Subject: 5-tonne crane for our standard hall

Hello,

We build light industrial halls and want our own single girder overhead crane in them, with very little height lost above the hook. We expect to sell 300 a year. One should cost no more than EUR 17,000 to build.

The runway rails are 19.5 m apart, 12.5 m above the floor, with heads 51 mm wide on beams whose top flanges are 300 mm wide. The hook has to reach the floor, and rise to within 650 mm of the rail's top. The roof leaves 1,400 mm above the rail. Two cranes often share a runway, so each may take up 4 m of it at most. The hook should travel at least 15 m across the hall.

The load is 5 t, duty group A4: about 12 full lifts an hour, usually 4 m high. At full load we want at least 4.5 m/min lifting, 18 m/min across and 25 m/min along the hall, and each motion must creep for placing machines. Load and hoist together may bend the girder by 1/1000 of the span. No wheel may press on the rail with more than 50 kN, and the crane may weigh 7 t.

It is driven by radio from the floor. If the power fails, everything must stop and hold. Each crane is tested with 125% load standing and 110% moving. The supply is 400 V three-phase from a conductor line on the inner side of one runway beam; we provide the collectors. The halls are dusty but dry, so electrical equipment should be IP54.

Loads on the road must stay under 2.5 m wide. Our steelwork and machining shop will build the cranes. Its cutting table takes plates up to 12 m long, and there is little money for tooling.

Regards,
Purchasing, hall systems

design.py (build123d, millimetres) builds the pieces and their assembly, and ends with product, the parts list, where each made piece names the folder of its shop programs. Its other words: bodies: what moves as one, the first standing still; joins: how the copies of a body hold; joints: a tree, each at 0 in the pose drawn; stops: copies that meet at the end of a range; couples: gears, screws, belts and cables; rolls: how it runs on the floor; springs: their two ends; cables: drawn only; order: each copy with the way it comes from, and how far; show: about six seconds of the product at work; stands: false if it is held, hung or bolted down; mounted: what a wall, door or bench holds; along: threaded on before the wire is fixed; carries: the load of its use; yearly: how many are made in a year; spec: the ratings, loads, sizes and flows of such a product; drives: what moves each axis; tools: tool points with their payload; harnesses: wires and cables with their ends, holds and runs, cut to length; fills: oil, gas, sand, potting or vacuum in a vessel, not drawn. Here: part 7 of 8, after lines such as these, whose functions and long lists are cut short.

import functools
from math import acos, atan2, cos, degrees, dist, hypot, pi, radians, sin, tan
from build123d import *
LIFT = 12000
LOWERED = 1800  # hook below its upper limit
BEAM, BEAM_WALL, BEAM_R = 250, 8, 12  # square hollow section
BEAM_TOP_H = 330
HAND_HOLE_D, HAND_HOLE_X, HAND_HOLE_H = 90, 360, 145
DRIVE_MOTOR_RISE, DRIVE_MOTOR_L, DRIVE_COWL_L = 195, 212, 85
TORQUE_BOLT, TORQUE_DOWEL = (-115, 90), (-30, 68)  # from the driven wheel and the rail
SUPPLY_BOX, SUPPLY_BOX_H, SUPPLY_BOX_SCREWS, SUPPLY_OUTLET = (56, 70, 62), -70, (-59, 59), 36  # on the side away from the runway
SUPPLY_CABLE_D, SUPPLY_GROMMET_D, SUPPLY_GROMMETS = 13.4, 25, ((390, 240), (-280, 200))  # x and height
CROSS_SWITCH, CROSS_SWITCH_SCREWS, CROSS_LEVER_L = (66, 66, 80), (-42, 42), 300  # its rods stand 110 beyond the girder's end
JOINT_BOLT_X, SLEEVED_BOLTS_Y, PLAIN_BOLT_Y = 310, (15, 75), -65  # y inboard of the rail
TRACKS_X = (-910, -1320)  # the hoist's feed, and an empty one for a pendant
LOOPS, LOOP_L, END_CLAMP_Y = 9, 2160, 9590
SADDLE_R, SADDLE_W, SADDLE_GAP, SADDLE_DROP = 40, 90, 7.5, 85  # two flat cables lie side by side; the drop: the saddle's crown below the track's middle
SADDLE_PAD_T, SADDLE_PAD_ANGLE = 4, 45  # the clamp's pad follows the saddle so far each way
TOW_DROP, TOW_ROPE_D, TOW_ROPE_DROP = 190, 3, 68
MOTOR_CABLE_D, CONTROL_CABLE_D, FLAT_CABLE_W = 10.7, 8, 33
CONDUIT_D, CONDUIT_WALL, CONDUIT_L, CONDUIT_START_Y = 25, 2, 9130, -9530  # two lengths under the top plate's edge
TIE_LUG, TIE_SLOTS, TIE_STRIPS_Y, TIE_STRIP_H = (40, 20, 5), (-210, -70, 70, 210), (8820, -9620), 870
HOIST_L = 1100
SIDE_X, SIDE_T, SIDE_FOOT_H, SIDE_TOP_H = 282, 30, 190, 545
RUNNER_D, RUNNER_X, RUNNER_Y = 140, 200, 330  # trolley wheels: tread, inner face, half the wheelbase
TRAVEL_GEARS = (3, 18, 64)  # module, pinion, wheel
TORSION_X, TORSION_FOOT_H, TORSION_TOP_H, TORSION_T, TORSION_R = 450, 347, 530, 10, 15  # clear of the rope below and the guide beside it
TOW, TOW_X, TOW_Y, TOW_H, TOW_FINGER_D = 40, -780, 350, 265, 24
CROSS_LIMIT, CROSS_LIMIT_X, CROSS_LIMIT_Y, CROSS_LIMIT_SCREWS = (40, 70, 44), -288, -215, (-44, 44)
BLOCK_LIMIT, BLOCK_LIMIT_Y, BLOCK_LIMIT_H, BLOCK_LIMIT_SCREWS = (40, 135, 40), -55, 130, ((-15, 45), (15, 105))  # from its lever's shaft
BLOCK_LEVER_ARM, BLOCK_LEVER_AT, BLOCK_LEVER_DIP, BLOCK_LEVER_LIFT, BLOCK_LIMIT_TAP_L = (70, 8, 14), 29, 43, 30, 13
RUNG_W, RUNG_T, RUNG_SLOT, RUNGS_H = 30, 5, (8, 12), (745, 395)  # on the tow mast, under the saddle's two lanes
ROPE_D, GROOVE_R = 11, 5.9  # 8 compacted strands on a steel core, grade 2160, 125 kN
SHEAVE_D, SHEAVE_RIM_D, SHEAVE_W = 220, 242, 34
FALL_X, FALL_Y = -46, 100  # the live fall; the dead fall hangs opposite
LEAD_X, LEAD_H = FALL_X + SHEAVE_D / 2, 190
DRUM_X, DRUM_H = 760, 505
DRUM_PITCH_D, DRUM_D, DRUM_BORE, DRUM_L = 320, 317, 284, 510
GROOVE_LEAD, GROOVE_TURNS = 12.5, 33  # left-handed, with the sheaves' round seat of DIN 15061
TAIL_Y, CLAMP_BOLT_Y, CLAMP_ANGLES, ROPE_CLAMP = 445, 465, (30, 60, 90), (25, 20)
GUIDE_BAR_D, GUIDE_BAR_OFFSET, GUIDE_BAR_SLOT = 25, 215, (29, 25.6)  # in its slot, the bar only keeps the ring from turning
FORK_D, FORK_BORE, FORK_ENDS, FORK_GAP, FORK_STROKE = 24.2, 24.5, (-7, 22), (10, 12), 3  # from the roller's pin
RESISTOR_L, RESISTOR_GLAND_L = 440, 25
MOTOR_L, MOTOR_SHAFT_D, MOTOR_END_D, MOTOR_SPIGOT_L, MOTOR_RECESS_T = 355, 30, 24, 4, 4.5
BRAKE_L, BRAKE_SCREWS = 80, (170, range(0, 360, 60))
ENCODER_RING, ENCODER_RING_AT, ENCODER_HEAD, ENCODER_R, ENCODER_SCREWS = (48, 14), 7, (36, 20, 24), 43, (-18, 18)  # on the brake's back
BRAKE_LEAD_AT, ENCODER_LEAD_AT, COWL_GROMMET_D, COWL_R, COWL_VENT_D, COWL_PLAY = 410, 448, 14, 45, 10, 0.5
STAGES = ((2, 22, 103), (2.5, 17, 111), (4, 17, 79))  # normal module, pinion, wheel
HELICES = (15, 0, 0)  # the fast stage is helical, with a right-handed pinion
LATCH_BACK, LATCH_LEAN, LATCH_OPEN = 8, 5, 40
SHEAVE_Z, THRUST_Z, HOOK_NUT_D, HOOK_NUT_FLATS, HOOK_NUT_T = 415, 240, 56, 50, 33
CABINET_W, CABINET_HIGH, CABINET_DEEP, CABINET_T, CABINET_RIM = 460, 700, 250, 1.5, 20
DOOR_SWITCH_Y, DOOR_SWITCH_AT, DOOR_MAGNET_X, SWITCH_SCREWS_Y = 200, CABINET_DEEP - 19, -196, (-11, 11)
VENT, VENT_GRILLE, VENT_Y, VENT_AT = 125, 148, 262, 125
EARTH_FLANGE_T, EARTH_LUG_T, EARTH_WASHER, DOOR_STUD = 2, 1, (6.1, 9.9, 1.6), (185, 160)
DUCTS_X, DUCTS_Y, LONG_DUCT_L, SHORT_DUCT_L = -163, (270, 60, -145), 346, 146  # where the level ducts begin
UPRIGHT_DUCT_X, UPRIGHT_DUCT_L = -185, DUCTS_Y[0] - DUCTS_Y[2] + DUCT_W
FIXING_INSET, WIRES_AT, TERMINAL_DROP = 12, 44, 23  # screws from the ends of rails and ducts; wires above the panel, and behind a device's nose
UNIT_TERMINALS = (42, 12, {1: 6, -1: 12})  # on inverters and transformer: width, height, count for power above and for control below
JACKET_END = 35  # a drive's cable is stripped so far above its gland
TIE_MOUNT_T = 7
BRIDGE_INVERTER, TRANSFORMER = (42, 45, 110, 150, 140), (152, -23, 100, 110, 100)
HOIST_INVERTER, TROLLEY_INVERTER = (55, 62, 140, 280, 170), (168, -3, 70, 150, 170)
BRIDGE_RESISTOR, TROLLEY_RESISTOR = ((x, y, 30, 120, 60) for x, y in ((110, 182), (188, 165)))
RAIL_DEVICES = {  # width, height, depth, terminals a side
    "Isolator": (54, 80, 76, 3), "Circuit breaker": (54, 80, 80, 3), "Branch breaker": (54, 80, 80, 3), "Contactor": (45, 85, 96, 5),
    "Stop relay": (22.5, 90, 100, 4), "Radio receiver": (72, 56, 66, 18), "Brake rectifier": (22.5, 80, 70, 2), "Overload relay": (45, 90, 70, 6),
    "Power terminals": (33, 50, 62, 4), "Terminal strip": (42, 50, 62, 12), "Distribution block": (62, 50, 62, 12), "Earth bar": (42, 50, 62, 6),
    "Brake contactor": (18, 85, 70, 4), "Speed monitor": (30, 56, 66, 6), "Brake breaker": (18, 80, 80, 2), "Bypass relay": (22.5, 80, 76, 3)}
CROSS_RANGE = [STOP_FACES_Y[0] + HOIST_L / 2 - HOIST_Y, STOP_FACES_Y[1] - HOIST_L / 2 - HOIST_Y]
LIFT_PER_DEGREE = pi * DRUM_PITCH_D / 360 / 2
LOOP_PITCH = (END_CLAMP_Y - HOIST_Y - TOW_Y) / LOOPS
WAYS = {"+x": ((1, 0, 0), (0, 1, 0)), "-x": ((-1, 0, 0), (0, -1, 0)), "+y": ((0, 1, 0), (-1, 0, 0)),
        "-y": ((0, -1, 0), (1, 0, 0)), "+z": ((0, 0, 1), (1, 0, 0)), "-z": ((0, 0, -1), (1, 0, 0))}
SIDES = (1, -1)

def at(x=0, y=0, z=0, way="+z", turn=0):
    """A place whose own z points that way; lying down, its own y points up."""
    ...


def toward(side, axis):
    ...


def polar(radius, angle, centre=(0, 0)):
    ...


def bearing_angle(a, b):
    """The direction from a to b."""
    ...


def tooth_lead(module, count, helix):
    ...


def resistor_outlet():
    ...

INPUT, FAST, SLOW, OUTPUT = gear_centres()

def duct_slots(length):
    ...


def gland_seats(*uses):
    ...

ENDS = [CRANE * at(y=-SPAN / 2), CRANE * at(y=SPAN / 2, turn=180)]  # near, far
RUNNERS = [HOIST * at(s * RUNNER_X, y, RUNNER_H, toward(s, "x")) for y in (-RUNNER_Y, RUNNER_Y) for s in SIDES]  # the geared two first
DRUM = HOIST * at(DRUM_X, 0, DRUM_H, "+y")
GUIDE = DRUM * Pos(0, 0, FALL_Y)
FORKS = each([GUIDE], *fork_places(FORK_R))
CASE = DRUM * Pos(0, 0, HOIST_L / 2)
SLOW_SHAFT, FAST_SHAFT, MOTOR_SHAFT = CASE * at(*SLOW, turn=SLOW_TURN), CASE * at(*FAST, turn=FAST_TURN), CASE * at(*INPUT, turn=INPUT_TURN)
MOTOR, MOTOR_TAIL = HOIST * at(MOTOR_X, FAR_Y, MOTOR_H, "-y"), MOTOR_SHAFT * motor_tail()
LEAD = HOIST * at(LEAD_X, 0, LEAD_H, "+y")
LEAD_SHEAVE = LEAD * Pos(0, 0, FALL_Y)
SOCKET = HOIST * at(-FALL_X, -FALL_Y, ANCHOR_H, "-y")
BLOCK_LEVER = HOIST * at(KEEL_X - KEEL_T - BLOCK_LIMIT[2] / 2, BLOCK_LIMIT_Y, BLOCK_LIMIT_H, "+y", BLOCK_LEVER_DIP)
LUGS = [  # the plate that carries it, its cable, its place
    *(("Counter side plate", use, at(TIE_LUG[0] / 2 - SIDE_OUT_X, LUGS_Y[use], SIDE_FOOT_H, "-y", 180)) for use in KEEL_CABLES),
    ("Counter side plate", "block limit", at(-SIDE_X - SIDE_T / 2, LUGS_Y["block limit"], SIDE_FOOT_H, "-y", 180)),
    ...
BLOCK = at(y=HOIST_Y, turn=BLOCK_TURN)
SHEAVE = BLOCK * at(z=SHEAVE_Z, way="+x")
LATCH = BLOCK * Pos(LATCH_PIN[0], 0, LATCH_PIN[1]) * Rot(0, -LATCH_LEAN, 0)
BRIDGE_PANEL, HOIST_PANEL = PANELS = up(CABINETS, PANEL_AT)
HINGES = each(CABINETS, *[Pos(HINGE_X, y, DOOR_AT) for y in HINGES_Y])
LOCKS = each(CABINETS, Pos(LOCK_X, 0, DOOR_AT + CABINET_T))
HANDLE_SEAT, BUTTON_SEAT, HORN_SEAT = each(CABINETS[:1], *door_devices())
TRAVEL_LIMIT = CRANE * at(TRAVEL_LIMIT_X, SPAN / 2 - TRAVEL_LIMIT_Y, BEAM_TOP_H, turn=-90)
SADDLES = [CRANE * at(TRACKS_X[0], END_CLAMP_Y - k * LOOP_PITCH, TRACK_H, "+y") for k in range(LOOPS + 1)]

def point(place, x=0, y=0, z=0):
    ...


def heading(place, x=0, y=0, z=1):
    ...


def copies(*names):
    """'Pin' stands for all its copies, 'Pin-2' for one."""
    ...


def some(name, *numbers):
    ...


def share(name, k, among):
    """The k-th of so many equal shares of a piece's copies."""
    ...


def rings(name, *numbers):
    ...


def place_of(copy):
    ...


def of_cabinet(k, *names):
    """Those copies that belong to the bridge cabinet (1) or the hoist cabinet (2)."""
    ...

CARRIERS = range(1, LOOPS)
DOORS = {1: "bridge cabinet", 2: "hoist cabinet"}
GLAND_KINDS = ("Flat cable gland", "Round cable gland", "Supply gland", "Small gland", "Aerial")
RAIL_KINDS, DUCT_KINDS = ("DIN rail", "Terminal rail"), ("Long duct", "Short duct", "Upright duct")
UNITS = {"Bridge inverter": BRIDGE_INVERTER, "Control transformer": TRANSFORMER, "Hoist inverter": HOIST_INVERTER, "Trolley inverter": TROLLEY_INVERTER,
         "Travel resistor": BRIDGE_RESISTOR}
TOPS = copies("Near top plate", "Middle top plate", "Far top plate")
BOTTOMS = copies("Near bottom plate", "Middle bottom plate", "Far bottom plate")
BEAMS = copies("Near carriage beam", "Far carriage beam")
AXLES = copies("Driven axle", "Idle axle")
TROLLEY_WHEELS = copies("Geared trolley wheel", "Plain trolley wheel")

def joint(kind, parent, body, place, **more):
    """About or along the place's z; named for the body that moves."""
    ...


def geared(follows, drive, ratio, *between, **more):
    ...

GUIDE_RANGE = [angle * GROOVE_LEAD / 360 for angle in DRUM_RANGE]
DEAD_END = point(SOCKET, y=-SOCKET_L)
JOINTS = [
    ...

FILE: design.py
    joint("hinge", "trolley", "rotor", MOTOR_SHAFT),
    joint("slide", "trolley", "rope guide", GUIDE * Pos(GUIDE_BAR_OFFSET, 0), range=GUIDE_RANGE),
    *(joint("slide", "rope guide", f"roller fork {k}", place, range=[0, FORK_STROKE]) for k, place in enumerate(FORKS, 1)),
    *(joint("hinge", f"roller fork {k}", f"pressure roller {k}", place * at(way="+y")) for k, place in enumerate(FORKS, 1)),
    joint("turn-slide", "trolley", "lead sheave", LEAD_SHEAVE, range=GUIDE_RANGE),
    joint("hinge", "trolley", "rope anchor", SOCKET, slack=True),
    joint("hinge", "trolley", "block limit", BLOCK_LEVER, range=[-BLOCK_LEVER_LIFT, 0], holds_by=copies("Block limit lever", "Block limit switch")),
    {"name": "lift", "type": "cord", "on": "rope anchor", "moves": "block", "at": DEAD_END, "axis": [0, 0, -1], "range": [-LOWERED, LIFT - LOWERED]},
    joint("hinge", "block", "hook sheave", SHEAVE),
    joint("hinge", "block", "hook", BLOCK * at(z=THRUST_Z), name="swivel"),
    joint("hinge", "hook", "latch", LATCH * at(way="+y"), range=[0, LATCH_OPEN]),
    joint("slide", "bridge", "tow carrier", SADDLES[-1], range=CROSS_RANGE),
    *(joint("slide", "bridge", f"carrier {k}", SADDLES[k], range=[end * k / LOOPS for end in CROSS_RANGE]) for k in CARRIERS),
    *(joint("hinge", parent, f"{DOORS[k]} door", HINGES[2 * k - 1] * at(way="+y"), range=[0, 100], after={f"{DOORS[k]} lock": 90, **off}, holds_by="hand")
      for k, parent, off in ((1, "bridge", {"isolator": 90}), (2, "trolley", {}))),
    joint("hinge", "bridge cabinet door", "isolator", HANDLE_SEAT, range=[0, 90], holds_by=copies("Isolator handle", "Isolator plate")),
    joint("hinge", "bridge", "isolator shaft", place_of("Isolator-1") * at(z=RAIL_DEVICES["Isolator"][2])),
    joint("slide", "bridge cabinet door", "stop button", BUTTON_SEAT, range=[-5, 0], holds_by=copies("Stop button head", "Stop button")),
    joint("hinge", "bridge", "travel limit", TRAVEL_LIMIT * at(z=CROSS_SWITCH[2]), holds_by=copies("Travel limit cross", "Travel limit switch")),
    *(joint("hinge", f"{name} door", f"{name} lock", LOCKS[k - 1], range=[0, 90], holds_by=[f"Lock spindle-{k}", f"Lock housing-{k}"])
      for k, name in DOORS.items()),
]
COUPLES = [
    *({"follows": f"trolley wheel {k}", "drive": "cross travel", "ratio": -360 / (pi * RUNNER_D),
       "between": ["Middle bottom plate-1", TROLLEY_WHEELS[k - 1]], "friction": True} for k in (1, 3, 4)),
    geared("cross shaft", "trolley wheel 1", -TRAVEL_GEARS[2] / TRAVEL_GEARS[1], "Travel pinion-1", "Geared trolley wheel-1"),
    geared("trolley wheel 2", "cross shaft", -TRAVEL_GEARS[1] / TRAVEL_GEARS[2], "Geared trolley wheel-2", "Travel pinion-2"),
    geared("slow shaft", "drum", -STAGES[2][2] / STAGES[2][1], "Slow pinion shaft", "Output gear"),
    geared("fast shaft", "slow shaft", -STAGES[1][2] / STAGES[1][1], "Fast pinion shaft", "Second gear"),
    geared("rotor", "fast shaft", -STAGES[0][2] / STAGES[0][1], "Motor pinion", "First gear"),
    geared("rope guide", "drum", GROOVE_LEAD / 360, "Rope guide", "Drum tube", left=True),
    {"follows": "lift", "drive": "drum", "ratio": LIFT_PER_DEGREE, "drum": "Drum tube-1"},
    geared("limit shaft", "drum", 1, "Limit switch shaft", "Drum shaft"),
    geared("isolator shaft", "isolator", 1, "Isolator shaft", "Isolator handle"),
    {"follows": "lead sheave.slide", "drive": "rope guide", "ratio": 1, "cable": True},  # the rope leads the turning sheave
    geared("tow carrier", "cross travel", 1, "Tow carrier", "Tow finger"),
    *({"follows": f"carrier {k}", "drive": "tow carrier", "ratio": k / LOOPS, "cable": True} for k in CARRIERS),
]


# ---------------------------------------------------------------- rope
def wrap(body, frame, radius, angle, z, sense):
    """The rope where it runs round the frame's z, anticlockwise for sense +1."""
    return [body, point(frame, *polar(radius, angle), z), heading(frame, *polar(1, angle + 90 * sense), 0)]


ROPE_DIP = degrees(acos((DRUM_PITCH_D + SHEAVE_D) / 2 / hypot(DRUM_X - LEAD_X, DRUM_H - LEAD_H))) + bearing_angle((LEAD_X, LEAD_H), (DRUM_X, DRUM_H)) - 90
WOUND_TURNS = GROOVE_TURNS + 1 - round(FALL_Y / GROOVE_LEAD)
ROPE_ON_DRUM = [
    *(wrap("drum", DRUM, (DRUM_D + ROPE_D) / 2, angle, min(TAIL_Y, TAIL_Y - (angle - 135) * 20 / 135), 1) for angle in range(0, 270, 45)),
    *(wrap("drum", DRUM, DRUM_PITCH_D / 2, -90 - 45 * k, FALL_Y + GROOVE_LEAD * k / 8, 1) for k in range(8 * WOUND_TURNS, -1, -1))]
ROPE_RUNNING = [
    wrap("rope guide", DRUM, DRUM_PITCH_D / 2, -90 - ROPE_DIP, FALL_Y, 1),
    *(wrap("rope guide", LEAD, SHEAVE_D / 2, angle, FALL_Y, -1) for angle in (90 - ROPE_DIP, 45, 0)),
    *(wrap("block", SHEAVE, SHEAVE_D / 2, -angle, 0, -1) for angle in range(0, 181, 45)),
    ["rope anchor", DEAD_END, [0, 0, 1]]]
# the festoon's tow rope is clamped in every carrier, shorter than the loops, and takes the pull off the flat cables
TOW_ROPE = [[body, point(place, 0, -TOW_ROPE_DROP - 8 * abs(s), 40 * s), heading(place, 0, 0.5 * s, -1)]
            for body, place in zip(["bridge", *(f"carrier {k}" for k in CARRIERS), "tow carrier"], SADDLES) for s in (1, 0, -1)][1:-1]
CABLES = [{"d": d, "finish": "zinc steel", "through": way} for d, way in ((ROPE_D, ROPE_RUNNING), (ROPE_D, ROPE_ON_DRUM), (TOW_ROPE_D, TOW_ROPE))]


# ---------------------------------------------------------------- wiring
# Supply: 400 V, three phases and earth, 25 A (21 A without end), from the collectors' socket to X1, isolator Q1, breaker F1 and main contactor K1.
#   K1 feeds breaker F2 and the bridge inverter U1 (two motors of 2.2 A, resistor R1), and through X2 and the power festoon (20 A, 16 without end) the hoist cabinet.
#   There, breaker F3 feeds the hoist inverter U2: hoist motor (18 A for 40% of the time, as 12 A without end) and braking resistor (3.5 kW in lowering 5 t).
#   Breaker F4 feeds the trolley inverter U3 (motor of 1.9 A, resistor R3).
# Brakes: each has the mains' fixed voltage through a contactor, which its inverter's release relay closes. From F2, K4 feeds the rectifiers in both
#   bridge motors; from F4, K5 feeds that in the trolley motor. From the hoist's own F3, through the 2 A breaker F5, K3 feeds the rectifier V1 of the
#   hoist brake (180 V, 0.3 A). That brake's microswitch tells U2 that it has lifted (LIFTED); U2 trips if it disagrees with the release relay for 0.5 s.
#   Coils: K1 and K3 a5 and b5 (a4 and b4 are their NC contact); K4 and K5 b3 and b4; K6 a3 and b3 (1 is its NO, 2 its NC contact).
# Control: 48 V, 3 A, from the fused transformer T1 behind F1, whose link earths 0 V, for the radio receiver A1, the relays, both fans and the horn.
#   Stop chain, into the stop relay K2: block limit, the braking resistor's thermal contact, overspeed relay A3, both door switches, stop button and
#   receiver (STOP); stop button and receiver have a second channel (HALT). K2 drops K1, and apart from that the line SAFE, which all three inverters need
#   for torque and which feeds their release relays: either way the motors lose their power and all brakes set. A welded K1 bars the next start.
#   To lower off the block limit, a key on the transmitter is held, which pulls in K6 (KEY). K6 feeds the chain behind that switch (BLOCK) and,
#   by a force-guided contact, breaks UP: the hook can't rise while the switch is bridged, be it by the key or by a stuck contact.
#   Each command passes its working limit on the way to its inverter; raising also passes the overload relay A2, which reads the load pin.
#   Each motion has its own second step (QUICK, RAPID, FAST), and each motor a thermostat on an input of its inverter. A3 hands the encoder's pulses on to U2.
# Cooling: the hoist cabinet's units lose an estimated 350 W at full load, which its filter fan's 60 m3/h carry off with a rise of 18 K.
def through(copy, z):
    return {"by": copy, "at": point(place_of(copy), z=z), "along": heading(place_of(copy))}


def gland_for(k, use):
    seat = gland_seats(use)[-1 if k == 2 else 0]
    return through(next(copy for copy in copies(*GLAND_KINDS) if point(place_of(copy)) == point(seat)), 10)


def tied(copy, x=0, d=MOTOR_CABLE_D):
    return {"tie": copy, "at": point(place_of(copy), x, TIE_LUG[1] + d / 2 + 0.2), "along": heading(place_of(copy), 1, 0, 0)}


def strip_ties(k, d=MOTOR_CABLE_D):
    return {f"tie {k}{letter}": tied(f"Tie strip-{k}", x, d) for letter, x in zip("abcd", TIE_SLOTS)}


def along_strip(k, way):
    """From tie to tie along the k-th strip, forward (+1) or backward (-1)."""
    return [step for tie in strip_ties(k) for step in (TIE_SLOTS[1] - TIE_SLOTS[0] + 1, tie)][1:][::way]


def output(copy, unit, x=0):
    """The motor terminals of an inverter."""
    place = place_of(copy)
    return {"on": copy, "by": "ferrule", "at": point(place, x, 38 - unit[3] / 2, unit[4] - 12), "out": [0, 0, -1], "row": heading(place, 1, 0, 0), "pitch": 7}


def plug(copy, kind, mouth, **more):
    place = place_of(copy) * mouth
    return {"on": copy, "by": kind, "at": point(place), "out": heading(place), **more}


def earth_lug(number, out):
    place = place_of(f"Earth stud-{number}")
    return {"on": f"Earth stud-{number}", "by": "ring M6", "at": point(place, z=EARTH_FLANGE_T), "out": out, "row": heading(place)}

def terminals(copy, side, pins):
    """Some of the upper (+1) or lower (-1) terminals of a device on a panel."""
    name, place = copy.rpartition("-")[0], place_of(copy)
    width, height, depth, poles = RAIL_DEVICES.get(name) or (UNIT_TERMINALS[0], UNITS[name][3], WIRES_AT + TERMINAL_DROP, UNIT_TERMINALS[2][side])
    row, across = place * Pos(0, side * height / 2, depth - TERMINAL_DROP), {pin: (pin - 0.5) * width / poles - width / 2 for pin in pins}
    return {"on": copy, "by": "ferrule", "at": point(row, (min(across.values()) + max(across.values())) / 2), "out": [0, 0, side],
            "pins": {str(pin): point(row, x) for pin, x in across.items()}}


def on_the_bench(item, copy):
    """An end or a tie that is made fast after that copy, before its cabinet or side frame goes on the girder."""
    return {**item, "after": copy}


def cable(name, kind, d, start, end, holds, run, cores):
    """One cable from end to end; its cores are (net, colour, amps), in the order of the pins."""
    pins = [list(place.get("pins") or map(str, range(1, len(cores) + 1))) for place in (start, end)]
    return {"name": name, "after": "Tow nut-1", "ends": {"from": start, "to": end}, "holds": holds, "runs": [["from", *run, "to"]],
            "cables": [{"kind": kind, "d": d, "from": "from", "to": "to", "cores": [[net, a, b, *rest] for (net, *rest), a, b in zip(cores, *pins)]}]}


def drive_cable(name, kind, k, drive, strip, end, holds, run, power, others, crossed=False):
    """From the k-th cabinet. Its jacket ends above the gland: the power cores go on to the inverter, the others to a terminal strip.
    drive and strip are an end and the run from it; cores are (net, wire, amps)."""
    gland, cores = gland_for(k, name.lower()), [*power, *others]
    jacket = {"body": ("bridge", "trolley")[k - 1], "by": "strip", "at": point(place_of(gland["by"]), z=-JACKET_END), "along": [0, 0, 1]}
    starts = [*(f"drive.{n + 1}" for n in range(len(power))), *(f"strip.{pin}" for pin in strip[0]["pins"])]
    pins = [1, *((3, 2) if crossed else (2, 3)), *range(4, len(cores) + 1)]
    return {"name": name, "after": "Tow nut-1", "ends": {"drive": drive[0], "strip": strip[0], "jacket": jacket, "to": end}, "holds": {"gland": gland, **holds},
            "runs": [{"via": ["drive", *drive[1:], "jacket"], "cover": "twisted"}, ["strip", *strip[1:], "jacket"], ["jacket", JACKET_END + 10, "gland", *run, "to"]],
            "wires": [[net, start, f"jacket.{n}", *rest] for n, ((net, *rest), start) in enumerate(zip(cores, starts), 1)],
            "cables": [{"kind": kind, "d": MOTOR_CABLE_D, "from": "jacket", "to": "to",
                        "cores": [[net, str(n), str(pin), *rest] for n, ((net, *rest), pin) in enumerate(zip(cores, pins), 1)]}]}


def power_cores(name, poles, size, amps):
    return [*((f"{name}_{pole}", f"{size} mm2 600 V black", amps) for pole in poles), ("PE", f"{size} mm2 green-yellow", 0)]


def brake_cores(stage):
    return [(f"{stage}L{n}", "1.5 mm2 600 V black", 0.2) for n in (1, 2)]


def sensor_cores(*nets):
    return [(net, "0.5 mm2 600 V black", 0.1) for net in nets]


def travel_cable(name, k, amps, stage, drive, strip, motor, holds, run, **more):
    """For a travel motor, its brake, which that stage of the mains feeds, and its thermostat."""
    net = name.split()[0].upper()
    return drive_cable(name, "6x1.5+2x0.5 screened cable", k, drive, strip, motor, holds, run, power_cores(net, "UVW", 1.5, amps),
                       [*brake_cores(stage), *sensor_cores(f"{net}_T1", f"{net}_T2")], **more)


def mains_cores(stage, amps):
    return [*((f"{stage}L{n}", colour, amps) for n, colour in enumerate(("brown", "black", "grey"), 1)), EARTH_CORE]


def signal_cores(*nets):
    return [(net, "black", 0.1) for net in nets]


def bridge_motor_cable(k, name, pins, reach, holds, way):
    """From the bridge cabinet by that way into the carriage beam, and out again beside the gearbox.
    The two motors face each other, so the far one's plug has V and W crossed."""
    out = place_of(f"Grommet-{2 * k}")
    holds |= {"in": through(f"Grommet-{2 * k - 1}", -4), "out": through(f"Grommet-{2 * k}", -4)}
    socket = at(96, SIDES[k - 1] * 55, DRIVE_MOTOR_L / 2 + 8, toward(SIDES[k - 1], "y"))
    strip = on_the_bench(terminals(BRIDGE_TAGS["X10"], -1, pins), "Tie mount-3")
    return travel_cable(name, 1, 2.2, 8, [output("Bridge inverter-1", BRIDGE_INVERTER, 25 * SIDES[k - 1]), 330], [strip, reach],
                        plug(f"Bridge motor-{k}", "M17 8", socket, exit=[-1, 0, 0]), holds,
                        [*way, "in", 1740, point(place_of(f"Grommet-{2 * k - 1}"), z=-60), point(out, z=-60), "out", 490], crossed=k == 2)


def festoon(use, n, kind, thickness, blocks, cores):
    """A flat cable from cabinet to cabinet, in the n-th lane of every saddle, whose pad grips it from edge a to edge b."""
    lane, beside, glands = -SIDES[n] * SADDLE_W / 4, RUNG_T + thickness / 2 + 0.3, gland_seats(use)
    radius, grip = SADDLE_R + SADDLE_GAP / 2, SADDLE_PAD_ANGLE - 5
    edges = {f"saddle {k}{side}": (copy, SADDLES[k] * Pos(lane, -SADDLE_DROP - SADDLE_R) * Rot(s * grip, 0, 0))
             for k, copy in enumerate(copies("End clamp", "Cable carrier", "Tow carrier")) for side, s in zip("ab", SIDES)}
    holds = {name: {"by": copy, "at": point(edge, y=radius), "along": heading(edge, z=-1)} for name, (copy, edge) in edges.items()}
    holds |= {f"gland {k}": gland_for(k, use) for k in DOORS}
    holds |= {tie: {"tie": copy, "at": point(place_of(copy), TRACKS_X[0] - lane - TOW_X, 0, beside), "along": [0, 0, -1]}
              for tie, copy in zip(("mast top", "mast foot"), copies("Cable rung"))}
    loops = [step for k in range(LOOPS + 1) for step in (f"saddle {k}a", round(2 * radius * radians(grip)) + 1, f"saddle {k}b",
                                                         LOOP_L, point(SADDLES[k], lane, -0.43 * LOOP_L, -LOOP_PITCH / 2))][:-2]
    start, end = (terminals(copy, -1, range(1, len(cores) + 1)) for copy in blocks)
    return cable(f"{use.title()} festoon", kind, thickness, on_the_bench(start, "Tie mount-3"), end, holds,
                 [120, "gland 1", 1450 + 100 * n, point(glands[0], -60, 60, 110), point(SADDLES[0], lane, -400, 110), *loops,
                  335, "mast top", 352, "mast foot", 790 + 100 * n, point(glands[1], -80, 80, 110), "gland 2", 120], cores)


def lugs_for(name):
    """The trolley's tie lugs on that plate, or along that cable."""
    return [copy for copy, lug in zip(copies("Tie lug"), LUGS) if name in lug[:2]]


def along_lugs(use, d, end, lengths, **more):
    """Holds and run from the hoist cabinet's gland along a cable's lugs and through any more holds. All lugs but the first are tied when the end is plugged."""
    ties = [tied(copy, 0, d) for copy in lugs_for(use)]
    if "after" in end:
        ties[1:] = [on_the_bench(tie, end["after"]) for tie in ties[1:]]
    holds = {**{f"lug {n}": tie for n, tie in enumerate(ties, 1)}, **more}
    return holds, [*(step for pair in zip(lengths, holds) for step in pair), lengths[-1]]


def hoist_cable(use, kind, d, start, end, cores, inside, *lengths, **more):
    holds, run = along_lugs(use, d, end, lengths, **more)
    return cable(use.capitalize(), kind, d, start, end, {"gland": gland_for(2, use), **holds}, [inside, "gland", *run], cores)


def cross_limit_cable(k, use, pins, inside, to_lugs, to_switch):
    socket, net = at(0, CROSS_LIMIT[1] / 2, CROSS_LIMIT[2] - 16, "+y"), use.split()[0].upper()
    end = on_the_bench(plug(f"Cross limit switch-{k}", "M12 4", socket, exit=[-1, 0, 0]), "Cross limit screw-1")
    holds, run = along_lugs(use, CONTROL_CABLE_D, end, (to_lugs, 96, 96, to_switch))
    run.insert(1, point(place_of(lugs_for(use)[0]), -140, 40))  # round under the cabinet's edge
    return cable(use.capitalize(), "2x0.75 cable", CONTROL_CABLE_D, terminals(HOIST_TAGS["X9"], -1, pins), end, {"gland": gland_for(2, use), **holds},
                 [inside, "gland", *run], signal_cores(net, net + "1"))


def hoist_drive_cable(use, kind, x, strip, end, power, others, *lengths):
    return drive_cable(use.capitalize(), kind, 2, [output("Hoist inverter-1", HOIST_INVERTER, x), 280], strip, end,
                       *along_lugs(use, MOTOR_CABLE_D, end, lengths), power, others)


def phases(stage, start, end, size, amps, count=3):
    return [[f"{stage}L{n}", f"{start}.{n}", f"{end}.{n}", f"{size} mm2 600 V black", amps] for n in range(1, count + 1)]


def wired(kind, amps, *links):
    """Each link is 'net from to'."""
    return [[*link.split(), kind, amps] for link in links]


def duct_runs(k, entries):
    """Holds and runs that join the entries, {name: (length, points, fork)}, along the ducts. A fork that only two runs share is a plain bend."""
    def spot(fork):
        return point(PANELS[k - 1], *fork, WIRES_AT)

    def named(item):
        return "duct {:g} {:g}".format(*item) if isinstance(item, tuple) else item

    forks = {*(entry[2] for entry in entries.values()), *((UPRIGHT_DUCT_X, y) for y in DUCTS_Y)}
    legs = [([name, *points, fork], length, None) for name, (length, points, fork) in entries.items()]
    top, bottom, middle, upright = of_cabinet(k, *DUCT_KINDS)
    for copy, axis, line in ((top, 1, DUCTS_Y[0]), (middle, 1, DUCTS_Y[1]), (bottom, 1, DUCTS_Y[2]), (upright, 0, UPRIGHT_DUCT_X)):
        stops = sorted(fork for fork in forks if fork[axis] == line)
        legs += [([a, b], dist(a, b) + 1, None if axis and a[0] == UPRIGHT_DUCT_X else copy) for a, b in zip(stops, stops[1:])]
    for fork in sorted(forks):
        meeting = [leg for leg in legs if fork in leg[0]]
        if len(meeting) == 2:
            before, behind = (way if way[-1] == fork else way[::-1] for way, _, _ in meeting)
            legs = [leg for leg in legs if leg not in meeting] + [([*before[:-1], spot(fork), *behind[-2::-1]], meeting[0][1] + meeting[1][1] - 9, None)]
            forks.remove(fork)
    return ({named(fork): {"at": spot(fork), "along": [0, 0, 1] if fork[0] == UPRIGHT_DUCT_X else [0, 1, 0]} for fork in sorted(forks)},
            [{"via": [named(way[0]), round(length), *way[1:-1], named(way[-1])],
              **({"in": copy} if copy else {"cover": "ties"} if way[0] in TIED_ROWS else {})} for way, length, copy in legs])


def panel_harness(k, tags, wires):
    """The wiring of a cabinet. A tag with a or b is the row of terminals above or below that device; each row goes into the duct that it faces."""
    panel_face, used, entries = PANELS[k - 1], {}, {}
    for end, pin in (address.split(".") for wire in wires for address in wire[1:3]):
        used.setdefault(end, set()).add(int(pin))
    ends = {end: terminals(tags[end[:-1]], 1 if end[-1] == "a" else -1, sorted(pins)) for end, pins in used.items() if end[:-1] in tags}
    ends["resistor"] = plug(f"Travel resistor-{k}", "lead", at(0, BRIDGE_RESISTOR[3] / 2 - 13, WIRES_AT, "+y"))
    slots = [DUCTS_X + x for x in duct_slots(LONG_DUCT_L)]
    for name, end in ends.items():
        x, y, z = (panel_face.inverse() * Pos(*end["at"])).position
        faced = [level for level in DUCTS_Y if (level - y) * end["out"][2] > 0 and (level != DUCTS_Y[1] or x < 0)]
        fork = min(slots, key=lambda slot: abs(slot - x)), min(faced, key=lambda level: abs(level - y))
        entries[name] = hypot(1.2 * hypot(fork[0] - x, WIRES_AT - z), abs(fork[1] - y) - 5) + (14 if name == "resistor" else 2), [], fork
    if "U3a" in entries:  # led past the resistor
        entries["U3a"] = 197, [point(panel_face, slots[-2], 115, WIRES_AT)], (slots[-2], DUCTS_Y[0])
    mouth, wall = (slots[-1], DUCTS_Y[2]), CABINET_W / 2 - 14
    entries |= {"fan": (60, [], (UPRIGHT_DUCT_X, DUCTS_Y[2])),
                "mount 1": (92, [point(panel_face, -wall, DOOR_SWITCH_Y + 8, WIRES_AT + 12)], (UPRIGHT_DUCT_X, DOOR_SWITCH_Y + 8)),
                "shell": (117, [point(panel_face, wall, mouth[1], WIRES_AT + 10)], mouth),
                "mount 2": (146, [point(panel_face, wall - 12, mouth[1] + 10, WIRES_AT + 5)], mouth)}
    holds, runs = duct_runs(k, entries)
    for n, (copy, bundle) in enumerate(zip(of_cabinet(k, "Tie mount"), (5.5, 9.3, 10.6, 10.6) if k == 1 else (5.5, 3.7, 5.3, 5.3)), 1):
        holds[f"mount {n}"] = {"tie": copy, "at": point(place_of(copy), z=TIE_MOUNT_T + bundle / 2 + 0.2), "along": heading(place_of(copy), 1, 0, 0)}
    ends |= {"fan": plug(f"Filter fan-{k}", "lead", at(-56, VENT / 2 - 0.2, -44, "+y")), "switch": plug(f"Door switch-{k}", "lead", at(0, -13, 10, "-y")),
             "shell": earth_lug(4 * k - 3, [1, 0, 0]), "door": earth_lug(4 * k - 2, [0, 0, -1])}
    runs += [["switch", 90, "mount 1"], ["mount 2", 82, "mount 3"], {"via": ["mount 3", 185, "mount 4"], "cover": "spiral"}, ["mount 4", 92, "door"]]
    for end, copy, length in (("button", "Stop button-1", 140), ("horn", "Horn-1", 145)) * (k == 1):
        ends[end] = plug(copy, "ferrule", at(z=-40, way="-z"), row=[0, 0, 1], pitch=5)
        runs.append(["mount 4", length, end])
    return {"name": DOORS[k].capitalize(), "after": f"Tie mount-{4 * k - 1}", "ends": ends, "holds": holds, "runs": runs, "wires": wires}


def earth_strap(k, length, out):
    """Bonds the girder or the trolley to its cabinet."""
    return {"name": f"{DOORS[k].capitalize()} bond", "after": f"Cabinet bolt-{4 * k}",
            "ends": {"cabinet": on_the_bench(earth_lug(4 * k - 1, [0, 0, -1]), f"Tie mount-{4 * k - 1}"), "frame": earth_lug(4 * k, out)},
            "runs": [["cabinet", length, "frame"]], "wires": wired("6 mm2 green-yellow", 0, "PE cabinet.1 frame.1")}


EARTH_CORE = ("PE", "green-yellow", 0)
UNDER_FRAME = (176, 440)  # cable from the counter side plate to the keel plate, and on to the drum side plate
TIED_ROWS = ("U1a", "U3a")  # far from their ducts
BRIDGE_TAGS = {"Q1": "Isolator-1", "F1": "Circuit breaker-1", "F2": "Branch breaker-1", "K1": "Contactor-1", "K2": "Stop relay-1", "A1": "Radio receiver-1",
               "T1": "Control transformer-1", "U1": "Bridge inverter-1", "X1": "Power terminals-1", "X2": "Power terminals-2", "X3": "Terminal strip-1",
               "X4": "Terminal strip-2", "X10": "Terminal strip-7", "K4": "Brake contactor-1", "K6": "Bypass relay-1", "XD": "Distribution block-1", "XE": "Earth bar-1"}
BRIDGE_WIRES = [
    *phases("", "X1a", "Q1b", 6, 21), *phases(1, "Q1a", "F1a", 6, 21), *phases(2, "F1b", "K1a", 6, 21),
    *wired("4 mm2 600 V black", 0.4, "2L1 F1b.1 T1b.1", "2L2 F1b.2 T1b.3"),
    *phases(3, "K1b", "X2a", 6, 16), *phases(3, "K1b", "F2b", 4, 5), *phases(4, "F2a", "U1a", 1.5, 5), *phases(4, "F2a", "K4a", 1.5, 0.4, 2),
    *wired("1.5 mm2 600 V black", 0.2, "8L1 K4b.1 X10a.1", "8L2 K4b.2 X10a.2", "8L1 K4b.1 X10a.7", "8L2 K4b.2 X10a.8"),
    *wired("1.5 mm2 silicone 600 V white", 0.6, "R1+ U1a.5 resistor.1", "R1- U1a.6 resistor.2"),
    *wired("6 mm2 green-yellow", 0, "PE X1a.4 XEa.1", "PE XEa.2 X2a.4", "PE XEa.5 shell.1"),
    *wired("2.5 mm2 flex green-yellow", 0, "PE XEa.3 U1a.4", "PE XEa.4 T1b.6", "PE XEa.6 door.1"),
    *wired("0.75 mm2 600 V red", 1, "48V T1b.10 XDa.1", "48V XDa.2 A1a.1", "48V XDa.3 K2a.1", "48V XDa.4 X3a.1", "48V XDa.5 fan.1",
           "48V A1a.1 button.3", "48V K2a.1 K6b.1"),
    *wired("0.75 mm2 600 V white", 1, "0V T1b.12 XDa.6", "0V XDa.7 A1a.2", "0V XDa.8 K4b.4", "0V K2b.1 K1b.5", "0V XDa.9 X3a.2", "0V XDa.10 fan.2",
           "0V XDa.11 horn.2", "0V XDa.12 U1b.4", "0V K4b.4 K2b.1", "0V K1b.5 K6b.3"),
    *wired("0.75 mm2 600 V red", 0.1, "STOP1 X3a.8 button.1", "STOP2 button.2 A1a.3", "STOP3 A1a.4 switch.1", "STOP4 switch.2 K2a.2",
           "HALT1 button.4 A1a.17", "HALT2 A1a.18 K2b.2", "SAFE K2b.3 U1b.5", "SAFE K2b.4 X3a.10", "RELEASE1 U1b.6 K4b.3",
           "FAR_T1 U1b.7 X10a.4", "FAR_T2 X10a.5 U1b.8", "NEAR_T1 U1b.9 X10a.10", "NEAR_T2 X10a.11 U1b.10",
           "START A1a.5 K1b.4", "START1 K1a.4 K2a.3", "MAIN K2a.4 K1a.5", "HORN A1a.6 horn.1",
           "AHEAD A1a.7 X4a.5", "AHEAD1 X4a.6 U1b.1", "BACK A1a.8 X4a.7", "BACK1 X4a.8 U1b.2", "QUICK A1a.9 X4a.9", "QUICK1 X4a.10 U1b.3",
           "DOWN A1a.11 X3a.4", "NEAR A1a.12 X3a.5", "FAR A1a.13 X3a.6", "FAST A1a.14 X3a.7", "RAPID A1a.15 X3a.9",
           "KEY A1a.16 K6a.3", "BLOCK K6a.1 X3a.11", "RAISE A1a.10 K6b.2", "UP K6a.2 X3a.3")]
HOIST_TAGS = {"F3": "Circuit breaker-2", "F4": "Branch breaker-2", "F5": "Brake breaker-1", "K3": "Contactor-2", "V1": "Brake rectifier-1", "A2": "Overload relay-1",
              "U2": "Hoist inverter-1", "U3": "Trolley inverter-1", "X5": "Power terminals-3", "X6": "Terminal strip-3", "X7": "Terminal strip-4",
              "X8": "Terminal strip-5", "X9": "Terminal strip-6", "K5": "Brake contactor-2", "A3": "Speed monitor-1", "XD": "Distribution block-2", "XE": "Earth bar-2"}
HOIST_WIRES = [
    *phases(3, "X5a", "F3b", 6, 16), *phases(3, "F3b", "F4b", 4, 3), *phases(5, "F3a", "U2a", 6, 13), *phases(6, "F4a", "U3a", 1.5, 2.5),
    *phases(5, "F3a", "F5a", 4, 0.4, 2), *phases(10, "F5b", "K3a", 1.5, 0.4, 2), *phases(7, "K3b", "V1b", 1.5, 0.4, 2),
    *phases(6, "F4a", "K5a", 1.5, 0.2, 2), *phases(9, "K5b", "X9a", 1.5, 0.2, 2),
    *wired("1.5 mm2 silicone 600 V white", 0.6, "R3+ U3a.5 resistor.1", "R3- U3a.6 resistor.2"),
    *wired("1.5 mm2 600 V black", 0.3, "DC+ V1a.1 K3a.3", "BRAKE+ K3b.3 X7a.1", "BRAKE- V1a.2 X7a.3"),  # broken on both sides, so that the brake sets at once
    *wired("6 mm2 green-yellow", 0, "PE X5a.4 XEa.1", "PE XEa.2 U2a.4", "PE XEa.5 shell.1"),
    *wired("2.5 mm2 flex green-yellow", 0, "PE XEa.3 U3a.4", "PE XEa.4 X7a.5", "PE XEa.6 door.1"),
    *wired("0.75 mm2 600 V red", 1, "48V X6a.1 XDa.1", "48V XDa.2 A2b.5", "48V XDa.3 fan.1", "48V XDa.4 A3a.1", "48V XDa.5 X9a.11"),
    *wired("0.75 mm2 600 V white", 1, "0V X6a.2 XDa.6", "0V XDa.7 A2b.6", "0V XDa.8 fan.2", "0V XDa.9 K5b.4", "0V XDa.10 U2b.4", "0V XDa.11 U3b.4",
           "0V XDa.12 A3a.2", "0V K5b.4 K3b.5"),
    *wired("0.75 mm2 600 V red", 0.1, "BLOCK X9a.12 X8a.3", "BLOCK X6a.11 X8a.3", "COOL X8a.4 A3a.3", "SLOW A3a.4 switch.1", "STOP1 switch.2 X6a.8",
           "SAFE X6a.10 U2b.5", "SAFE U2b.5 U3b.5", "RELEASE2 U2b.6 K3a.5", "RELEASE3 U3b.6 K5b.3",
           "UP X6a.3 A2b.3", "UP1 A2b.4 X8a.5", "UP2 X8a.6 U2b.1", "DOWN X6a.4 X8a.7", "DOWN1 X8a.8 U2b.2", "FAST X6a.7 U2b.3",
           "NEAR X6a.5 X9a.8", "NEAR1 X9a.9 U3b.1", "FAR X6a.6 X9a.6", "FAR1 X9a.7 U3b.2", "RAPID X6a.9 U3b.3",
           "LIFTED1 U2b.11 X7a.7", "LIFTED2 X7a.8 U2b.12",
           "HOIST_T1 U2b.7 X8a.1", "HOIST_T2 X8a.2 U2b.8", "TROLLEY_T1 U3b.7 X9a.4", "TROLLEY_T2 X9a.5 U3b.8"),
    *wired("0.75 mm2 600 V violet", 0.02, "LOAD+ X8a.11 A2b.1", "LOAD- X8a.12 A2b.2", "PULSE_A A3a.5 U2b.9", "PULSE_B A3a.6 U2b.10")]
HARNESSES = [
    panel_harness(1, BRIDGE_TAGS, BRIDGE_WIRES), panel_harness(2, HOIST_TAGS, HOIST_WIRES), earth_strap(1, 420, [-1, 0, 0]), earth_strap(2, 150, [0, 0, 1]),
    {"name": "Aerial lead", "after": "Tow nut-1", "runs": [["receiver", 150, "aerial"]],
     "ends": {"receiver": plug("Radio receiver-1", "SMA", at(z=RAIL_DEVICES["Radio receiver"][2])), "aerial": plug("Aerial-1", "SMA", at(z=-10, way="-z"))},
     "cables": [{"kind": "coax", "d": 2.8, "from": "receiver", "to": "aerial"}]},
    cable("Supply", "4x6 cable", SUPPLY_CABLE_D, plug("Supply box-1", "lead", at(0, SUPPLY_BOX[1] / 2 + 18, SUPPLY_OUTLET, "+y")),
          terminals("Power terminals-1", -1, range(1, 5)),
          {"in": through("Supply grommet-1", -4), "out": through("Supply grommet-2", -4), "gland": gland_for(1, "supply")},
          [420, point(place_of("Supply grommet-1"), 10, -60, 150), "in", 800, point(place_of("Supply grommet-1"), -70, -20, -90),
           point(place_of("Supply grommet-2"), 70, 0, -90), "out", 430, "gland", 119],
          mains_cores("", 21)),
    cable("Travel limit", "7x0.75 cable", CONTROL_CABLE_D, on_the_bench(terminals("Terminal strip-2", -1, range(5, 11)), "Tie mount-3"),
          plug("Travel limit switch-1", "M12 8", at(CROSS_SWITCH[0] / 2, 0, 30, "+x")),
          {"gland": gland_for(1, "travel limit"), **strip_ties(3, CONTROL_CABLE_D)},
          [120, "gland", 445, *along_strip(3, -1), 340], signal_cores("AHEAD", "AHEAD1", "BACK", "BACK1", "QUICK", "QUICK1")),
    festoon("power", 0, "4x6 flex festoon cable", 7.4, some("Power terminals", 2, 3), mains_cores(3, 16)),
    festoon("control", 1, "12x0.75 flex festoon cable", 7, some("Terminal strip", 1, 3),
            [("48V", "red", 1), ("0V", "white", 1), *signal_cores("UP", "DOWN", "NEAR", "FAR", "FAST", "STOP1", "RAPID", "SAFE", "BLOCK")]),
    bridge_motor_cable(1, "Near motor", (7, 8, 10, 11), 155, {**strip_ties(1), **strip_ties(2), **{f"bush {k}": through(f"Conduit bush-{k}", -5) for k in (1, 2)}},
                       [595, *along_strip(1, 1), 149, "bush 1", 2 * CONDUIT_L - 8, "bush 2", 149, *along_strip(2, -1),
                        615, point(place_of("Grommet-1"), -100, 220, 50)]),
    bridge_motor_cable(2, "Far motor", (1, 2, 4, 5), 170, {}, [585]),
    travel_cable("Trolley motor", 2, 1.9, 9, [output("Trolley inverter-1", TROLLEY_INVERTER), 280], [terminals(HOIST_TAGS["X9"], -1, (1, 2, 4, 5)), 145],
                 plug("Trolley gearmotor-1", "M17 8", at(-45, 190, 182, "-x"), exit=[0, 0, -1]), {}, [560, point(*gland_seats("trolley motor"), 60, 10, 100)]),
    hoist_drive_cable("hoist motor", "4x2.5+2x0.5 screened cable", -25, [terminals(HOIST_TAGS["X8"], -1, (1, 2)), 175],
                      plug("Hoist motor-1", "M23 6", at(-180, 0, 190, "-x")),
                      power_cores("HOIST", "UVW", 2.5, 12), sensor_cores("HOIST_T1", "HOIST_T2"), 640, *UNDER_FRAME, 385),
    hoist_drive_cable("resistor", "3x2.5+2x0.5 screened cable", 35, [terminals(HOIST_TAGS["X8"], -1, (3, 4)), 155],
                      plug("Braking resistor-1", "lead", resistor_outlet() * at(z=RESISTOR_GLAND_L)),
                      power_cores("R2", "+-", 2.5, 9.5), sensor_cores("BLOCK", "COOL"), 360, *UNDER_FRAME, 325),
    hoist_cable("brake", "5x1 cable", CONTROL_CABLE_D, terminals(HOIST_TAGS["X7"], -1, (1, 3, 5, 7, 8)),
                plug("Hoist brake-1", "lead", at(-95, 0, BRAKE_LEAD_AT - MOTOR_L, "-x")),
                [("BRAKE+", "brown", 0.3), ("BRAKE-", "blue", 0.3), EARTH_CORE, *signal_cores("LIFTED1", "LIFTED2")],
                120, 365, *UNDER_FRAME, 610, 37, cowl=through("Cowl grommet-1", -1)),
    hoist_cable("encoder", "4x0.5 screened cable", CONTROL_CABLE_D, terminals(HOIST_TAGS["A3"], -1, (1, 2, 3, 4)),
                plug("Encoder head-1", "lead", at(-ENCODER_R - ENCODER_HEAD[0] / 2, 0, ENCODER_LEAD_AT - MOTOR_L - BRAKE_L, "-x")),
                signal_cores("ENCODER+", "ENCODER-", "TRACK_A", "TRACK_B"), 115, 380, *UNDER_FRAME, 625, 71, cowl=through("Cowl grommet-2", -1)),
    hoist_cable("drum limit", "4x0.75 cable", CONTROL_CABLE_D, terminals(HOIST_TAGS["X8"], -1, (5, 6, 7, 8)),
                on_the_bench(plug("Geared limit switch-1", "M12 4", at(0, -45, 70, "-y")), "Limit switch screw-1"),
                signal_cores("UP1", "UP2", "DOWN", "DOWN1"), 112, 203, *UNDER_FRAME, 410, 210),
    hoist_cable("load pin", "2x0.75 screened cable", CONTROL_CABLE_D, terminals(HOIST_TAGS["X8"], -1, (11, 12)),
                plug("Load pin-1", "M12 4", at(z=35), exit=[0, 0, -1]), signal_cores("LOAD+", "LOAD-"), 130, 318, UNDER_FRAME[0], 265),
    cross_limit_cable(1, "near limit", (8, 9), 120, 215, 175), cross_limit_cable(2, "far limit", (6, 7), 112, 230, 285),
    hoist_cable("block limit", "2x0.75 cable", CONTROL_CABLE_D, terminals(HOIST_TAGS["X9"], -1, (11, 12)),
                plug("Block limit switch-1", "M12 4", at(BLOCK_LIMIT[0] / 2, 60, BLOCK_LIMIT[2] / 2, "+x")), signal_cores("48V", "BLOCK"), 130, 170, 175)]


# ---------------------------------------------------------------- order of assembly
def first(name):
    return {"put": copies(name)}


def put(way, travel, *names):
    return {"put": copies(*names), "from": list(WAYS[way][0]) if isinstance(way, str) else way, "travel": travel}


def fit(travel, *names):
    """Each copy comes along its own z (from behind, for a negative travel): one step for each direction."""
    ways = {}
    for copy in copies(*names):
        ways.setdefault(tuple(heading(place_of(copy), z=travel)), []).append(copy)
    return [put(list(way), abs(travel), *group) for way, group in ways.items()]


def tucked(frame, travel, clear, name):
    """Screws behind a motor's body: up from below, sideways into line, then into their holes."""
    sideways = heading(frame, 1, 0, 0)
    sides = {copy: 1 if (frame.inverse() * place_of(copy)).position.X > 0 else -1 for copy in copies(name)}
    return [{"put": [copy], "path": [[v * travel for v in heading(frame)], [v * side * clear for v in sideways], [0, 0, -400]]} for copy, side in sides.items()]


def aside(name, way, travel, *steps):
    return [{"group": name, "steps": list(steps)}, put(way, travel, "@" + name)]


def with_seal(copy, seal, travel):
    return aside(copy.lower(), heading(place_of(copy)), 240, first(copy), *fit(travel, seal))


def girder_steps():
    return [
        first(TOPS[1]), put("-z", 50, *TOPS[::2]), put("-z", 50, "Diaphragm"), put("-z", 50, "Lifting pad"),
        *(step for k, way in ((1, "+x"), (2, "-x")) for step in aside(
            f"web {k}", way, 150, first(f"Middle web-{k}"), put(way, 30, *share("End web", k, 2)),
            *(put("-x" if k == 1 else "+x", 30, copy) for copy in share("Web stiffener", k, 2)))),
        *aside("bottom flange", "-z", 80, first(BOTTOMS[1]), put("-z", 50, *BOTTOMS[::2]), put("-z", 60, "Joint plate")),
        *fit(50, "End cover"), *fit(80, "Bridge cabinet post", "Magnet boss", "Earth stud-4"), put("-x", 100, "Conduit-1"),
        put("-x", 100, "Conduit-2", *some("Tie strip", 1, 2)),
        *({"put": [f"Conduit bush-{k}"], "path": [[0, 25 * s, 0], [-100, 0, 0]]} for k, s in enumerate(SIDES, 1))]


def wheel_steps(k):
    sides = (2 * k - 1, 2 * k)
    caps = [*with_seal(f"Open bearing cap-{k}", f"Cap seal-{k}", -30), *fit(60, f"Closed bearing cap-{k}")] if k < 3 else \
        fit(60, *some("Closed bearing cap", 2 * k - 3, 2 * k - 2))
    return [
        *aside(f"wheelset {k}", "-z", 350, first(AXLES[k - 1]), *fit(30, f"Wheel key-{k}"), *fit(360, f"Bridge wheel-{k}"), *fit(260, f"Wheel spacer-{k}")),
        *(step for n in sides for step in with_seal(f"Bearing housing-{n}", f"Axle seal-{n}", 80)), *fit(50, *share("Housing screw", k, 4)),
        *fit(200, *rings("Axle bearing", *sides)), *caps, *fit(40, *share("Cap screw", k, 4))]


def carriage_steps(k):
    frame = ENDS[k - 1]
    inboard, drop = heading(frame, 0, 1, 0), BEAM_TOP_H - BEAM_WALL - 10 - HAND_HOLE_H
    through_hand_hole = [{"put": [f"{name}-{2 + 6 * (k - 1) + 3 * n + bolt}"],
                          "path": [[0, 0, -drop], [v * (HAND_HOLE_X - JOINT_BOLT_X) for v in heading(frame, s, 0, 0)], [v * 300 for v in inboard]]}
                         for name in ("Joint washer", "Joint nut") for n, s in enumerate(SIDES) for bolt in (1, 2, 3)]
    return [
        *aside(f"carriage {k}", "-z", 200, first(BEAMS[k - 1]),
               put("+x", 450, *share("Bearing pad", k, 4)), put("-x", 450, *share("Bearing pad", k + 2, 4)),
               *fit(40, *share("Sweep plate", k, 2), f"Shear disc-{k}"), *[put("-y", 30, "Tie strip-3")] * (k == 2),
               *aside(f"torque bracket {k}", "+z", 50, first(f"Torque plate-{k}"), put("+z", 30, *share("Torque ear", k, 2))),
               *fit(100, f"Torque dowel-{k}", f"Torque plate bolt-{k}"),
               *({"put": [f"{name}-{k}"], "path": [[0, 0, -30], [-v * TORQUE_BOLT[1] for v in inboard], [0, 0, -350]]} for name in ("Joint washer", "Joint nut")),
               *wheel_steps(k), *wheel_steps(k + 2), *fit(60, *share("Bridge buffer", k, 2), *share("Grommet", k, 2)),
               *({"put": [copy], "path": [[28 * v for v in heading(place_of(copy))], [0, 0, -350]]} for copy in share("Bridge buffer nut", k, 2))),
        *fit(40, *share("Bolt sleeve", k, 2), *some("Joint washer", 13 + 2 * k, 14 + 2 * k)),
        *fit(180, *share("Long joint bolt", k, 2), *share("Short joint bolt", k, 2)), *through_hand_hole, *fit(30, f"Drive key-{k}"),
        put(inboard, 160, f"Bridge gearmotor-{k}", f"Bridge gearmotor hub-{k}", f"Bridge motor-{k}", f"Bridge motor cowl-{k}"),
        *fit(40, f"Axle end washer-{k}"), *fit(40, f"Locking washer-{k}"), *fit(50, f"Axle end bolt-{k}"),
        put("+z", 80, *share("Torque pad", k, 2)), *fit(150, f"Torque pin-{k}"), *fit(50, f"Torque nut-{k}")]


def runner_steps(k):
    """The axle gets the bearing at its collar first; a sleeve presses the other by both rings, with the collar on the anvil."""
    return [
        *aside(f"trolley wheel {k}", heading(RUNNERS[k - 1], z=-1), 100, first(TROLLEY_WHEELS[k - 1]),
               *aside(f"stub axle {k}", heading(RUNNERS[k - 1]), 100, first(f"Stub axle-{k}"), *fit(-60, *rings("Trolley bearing", 2 * k))),
               *fit(-40, *rings("Trolley bearing", 2 * k - 1)), *fit(20, f"Stub circlip-{k}")),
        *fit(TORSION_X - SIDE_X, f"Stub washer-{k}"), *fit(TORSION_X - SIDE_X, f"Stub nut-{k}")]


def roller_steps(*numbers):
    return [{"put": [f"{name}-{k}" for name in names], "path": [[0, 0, rise], [-80 if k < 3 else 80, 0, 0]]}
            for k in numbers for names, rise in ((("Roller stud", "Track roller"), 44), (("Roller nut",), -12))]


def rocker_steps(k):
    """The tension bolt is backed off while the counter side goes on the girder."""
    return [
        *aside(f"rocker {k}", "+x", 60, first(f"Rocker-{k}"), *fit(40, f"Rocker bush-{k}", f"Spigot screw-{k}"),
               put("+x", 60, f"Roller stud-{k + 4}", f"Track roller-{k + 4}"), *fit(70, f"Roller nut-{k + 4}", f"Rocker bolt-{k}"),
               *fit(-30, f"Rocker washer-{k}")),
        *({"put": [f"{name}-{k}"], "path": [[0, 0, -14], [60, 0, 0]]} for name in ("Rocker spring", "Spring plate")),
        *aside(f"tension bolt {k}", "-z", 60, first(f"Tension bolt-{k}"), *fit(-60, f"Tension nut-{k}"))]


def pressure_roller_steps(k):
    return [
        *aside(f"roller fork {k}", heading(FORKS[k - 1]), 55, first(f"Roller fork-{k}"), put(heading(FORKS[k - 1], z=-1), 30, f"Pressure roller-{k}")),
        *fit(50, f"Roller pin-{k}"), *fit(-50, f"Fork spring-{k}"), *fit(20, f"Spring plug-{k}")]


def gear_shaft_steps(speed, gear, travel):
    """Wheel and both bearings go on at the press, before the shaft goes into the case."""
    return [first(f"{speed} pinion shaft"), *fit(30, gear + " key"), *fit(travel, gear),
            *fit(-40, *rings(f"{speed} bearing", 1)), *fit(40, *rings(f"{speed} bearing", 2))]


def gear_train_steps():
    """Wheels and bearings overlap, so the train is meshed on the bench and lowered into the case as one."""
    fast_side, output_side = (heading(CASE, *polar(1, bearing_angle(SLOW, centre)), 0) for centre in (FAST, OUTPUT))
    return aside("gear train", "+y", 180, *gear_shaft_steps("Slow", "Second gear", 80),
                 *aside("fast pinion shaft", fast_side, 120, *gear_shaft_steps("Fast", "First gear", -80)), put(output_side, 140, "Output gear"))

def drum_side_steps():
    return [
        first("Drum side plate"), put("-x", 60, *some("Roller seat", 1, 2)), *fit(-40, "Gear guard-1"), put("-x", 40, "Cross plate"), put("-x", 40, "Anchor plate"),
        put("+z", 80, "Rope keeper rod"), put("-x", 40, "Keel plate"), put("+x", 40, "Bulkhead"), put("+x", 40, "Torsion box"),
        put("-y", 40, "Near end plate"), put("+y", 40, "Far end plate"),
        put("-z", 30, *lugs_for("Drum side plate"), *lugs_for("Keel plate")), put("-y", 30, *lugs_for("Bulkhead")),
        *fit(60, "Tie bar", "Cover lug"), *roller_steps(1, 2), put("-x", 40, *rings("Cross bearing", 1)), *runner_steps(1), *runner_steps(3),
        *aside("lead sheave", "-z", 260, first("Lead sheave"), *fit(60, "Lead sheave bush"), *fit(20, "Lead sheave wiper"), *fit(40, "Grease nipple-9")),
        *fit(520, "Lead axle"), put("-x", 30, "Axle keeper"),
        put("-x", 40, "Block limit switch", "Block limit lever"), *fit(60, "Block limit screw"), *fit(20, "Limit paddle"), *fit(20, "Paddle screw"),
        put("-z", 200, "Wedge socket"), *fit(120, "Load pin"), *fit(30, "Keeper bolt"),
        put("-x", 500, "Support shaft"), *fit(60, *some("Support nut", 1, 4)), *fit(-130, *some("Support nut", 2, 5)),
        {"group": "rope guide", "steps": [
            first("Rope guide cap"), *pressure_roller_steps(1), *pressure_roller_steps(2), put("-z", 40, "Rope guide"), *fit(20, *some("Guide washer", 1, 2)),
            *fit(80, "Guide screw"), *fit(20, *some("Guide washer", 3, 4)), *fit(20, "Guide nut", "Grease nipple-10"), *fit(600, "Guide bar")]},
        {"put": ["@rope guide"], "path": [[-20, 0, 0], [0, 0, -700]]}, *fit(50, "Guide bar bolt"),
        *fit(50, "Drum bearing housing"), *fit(45, "Drum housing bolt"),
        {"group": "drum", "steps": [first("Drum shaft"), *fit(-220, "Drum disc"), put("-y", 620, "Drum tube"), *fit(-40, *rings("Drum bearing", 1))]},
        {"put": ["@drum"], "path": [[0, FALL_Y, 0], [0, HOIST_L / 2, 0]], "lead": -GROOVE_LEAD, "at": point(DRUM)},  # its last turns screw into the guide
        *fit(15, "Rope clamp"), *fit(15, *some("Locking washer", 3, 4, 5)), *fit(38, "Rope clamp bolt"),
        *fit(50, "Geared limit switch", "Limit switch shaft"), *fit(30, "Limit switch screw"),
        *aside("gear case", "+y", 140, first("Gear case"), *fit(170, "Output seal"), *fit(-30, "Input seal", "Frame dowel")), *fit(170, "Case screw"),
        *fit(150, *rings("Output bearing", 1)), *fit(150, "Bearing retainer"), *fit(150, "Retainer screw"),
        *gear_train_steps(), *fit(60, "Output gear circlip"),
        {"group": "brake motor", "steps": [
            {"put": copies("Hoist motor", "Hoist motor shaft")}, *fit(12, "Brake key"), *fit(180, "Hoist brake", "Brake disc"),
            *fit(140, "Brake screw", "Brake circlip"), *fit(100, "Encoder head", "Encoder ring"), *fit(30, "Encoder screw"),
            *fit(12, "Fan key"), *fit(60, "Motor fan"), *fit(20, "Fan circlip"), *fit(220, "Fan cowl"), *fit(25, "Cowl screw", "Cowl grommet"),
            *fit(90, "Seal sleeve"), *fit(12, "Motor key"), *fit(40, "Motor pinion"), *fit(20, "Motor pinion circlip")]},
        {"put": ["@brake motor"], "path": [[0, -25, 0], [0, -95, 0]], "lead": tooth_lead(*STAGES[0][:2], HELICES[0]),
         "at": point(MOTOR_SHAFT)},  # its helical pinion turns as it slides into mesh
        *tucked(MOTOR, 31, 70, "Motor bolt"),
        *fit(30, "Case dowel"), *fit(50, "Gear case gasket"), *fit(50, "Gear case lid"), *fit(200, "Case bolt", "Lid screw", "Oil plug", "Breather plug"),
        put("+z", 400, "Braking resistor"), *fit(45, "Resistor bolt"),
        *aside("cross shaft", "-x", 480, first("Cross shaft"), *fit(20, *some("Cross shaft key", 1, 2)), *fit(180, "Travel pinion"), *fit(20, "Pinion set screw"))]
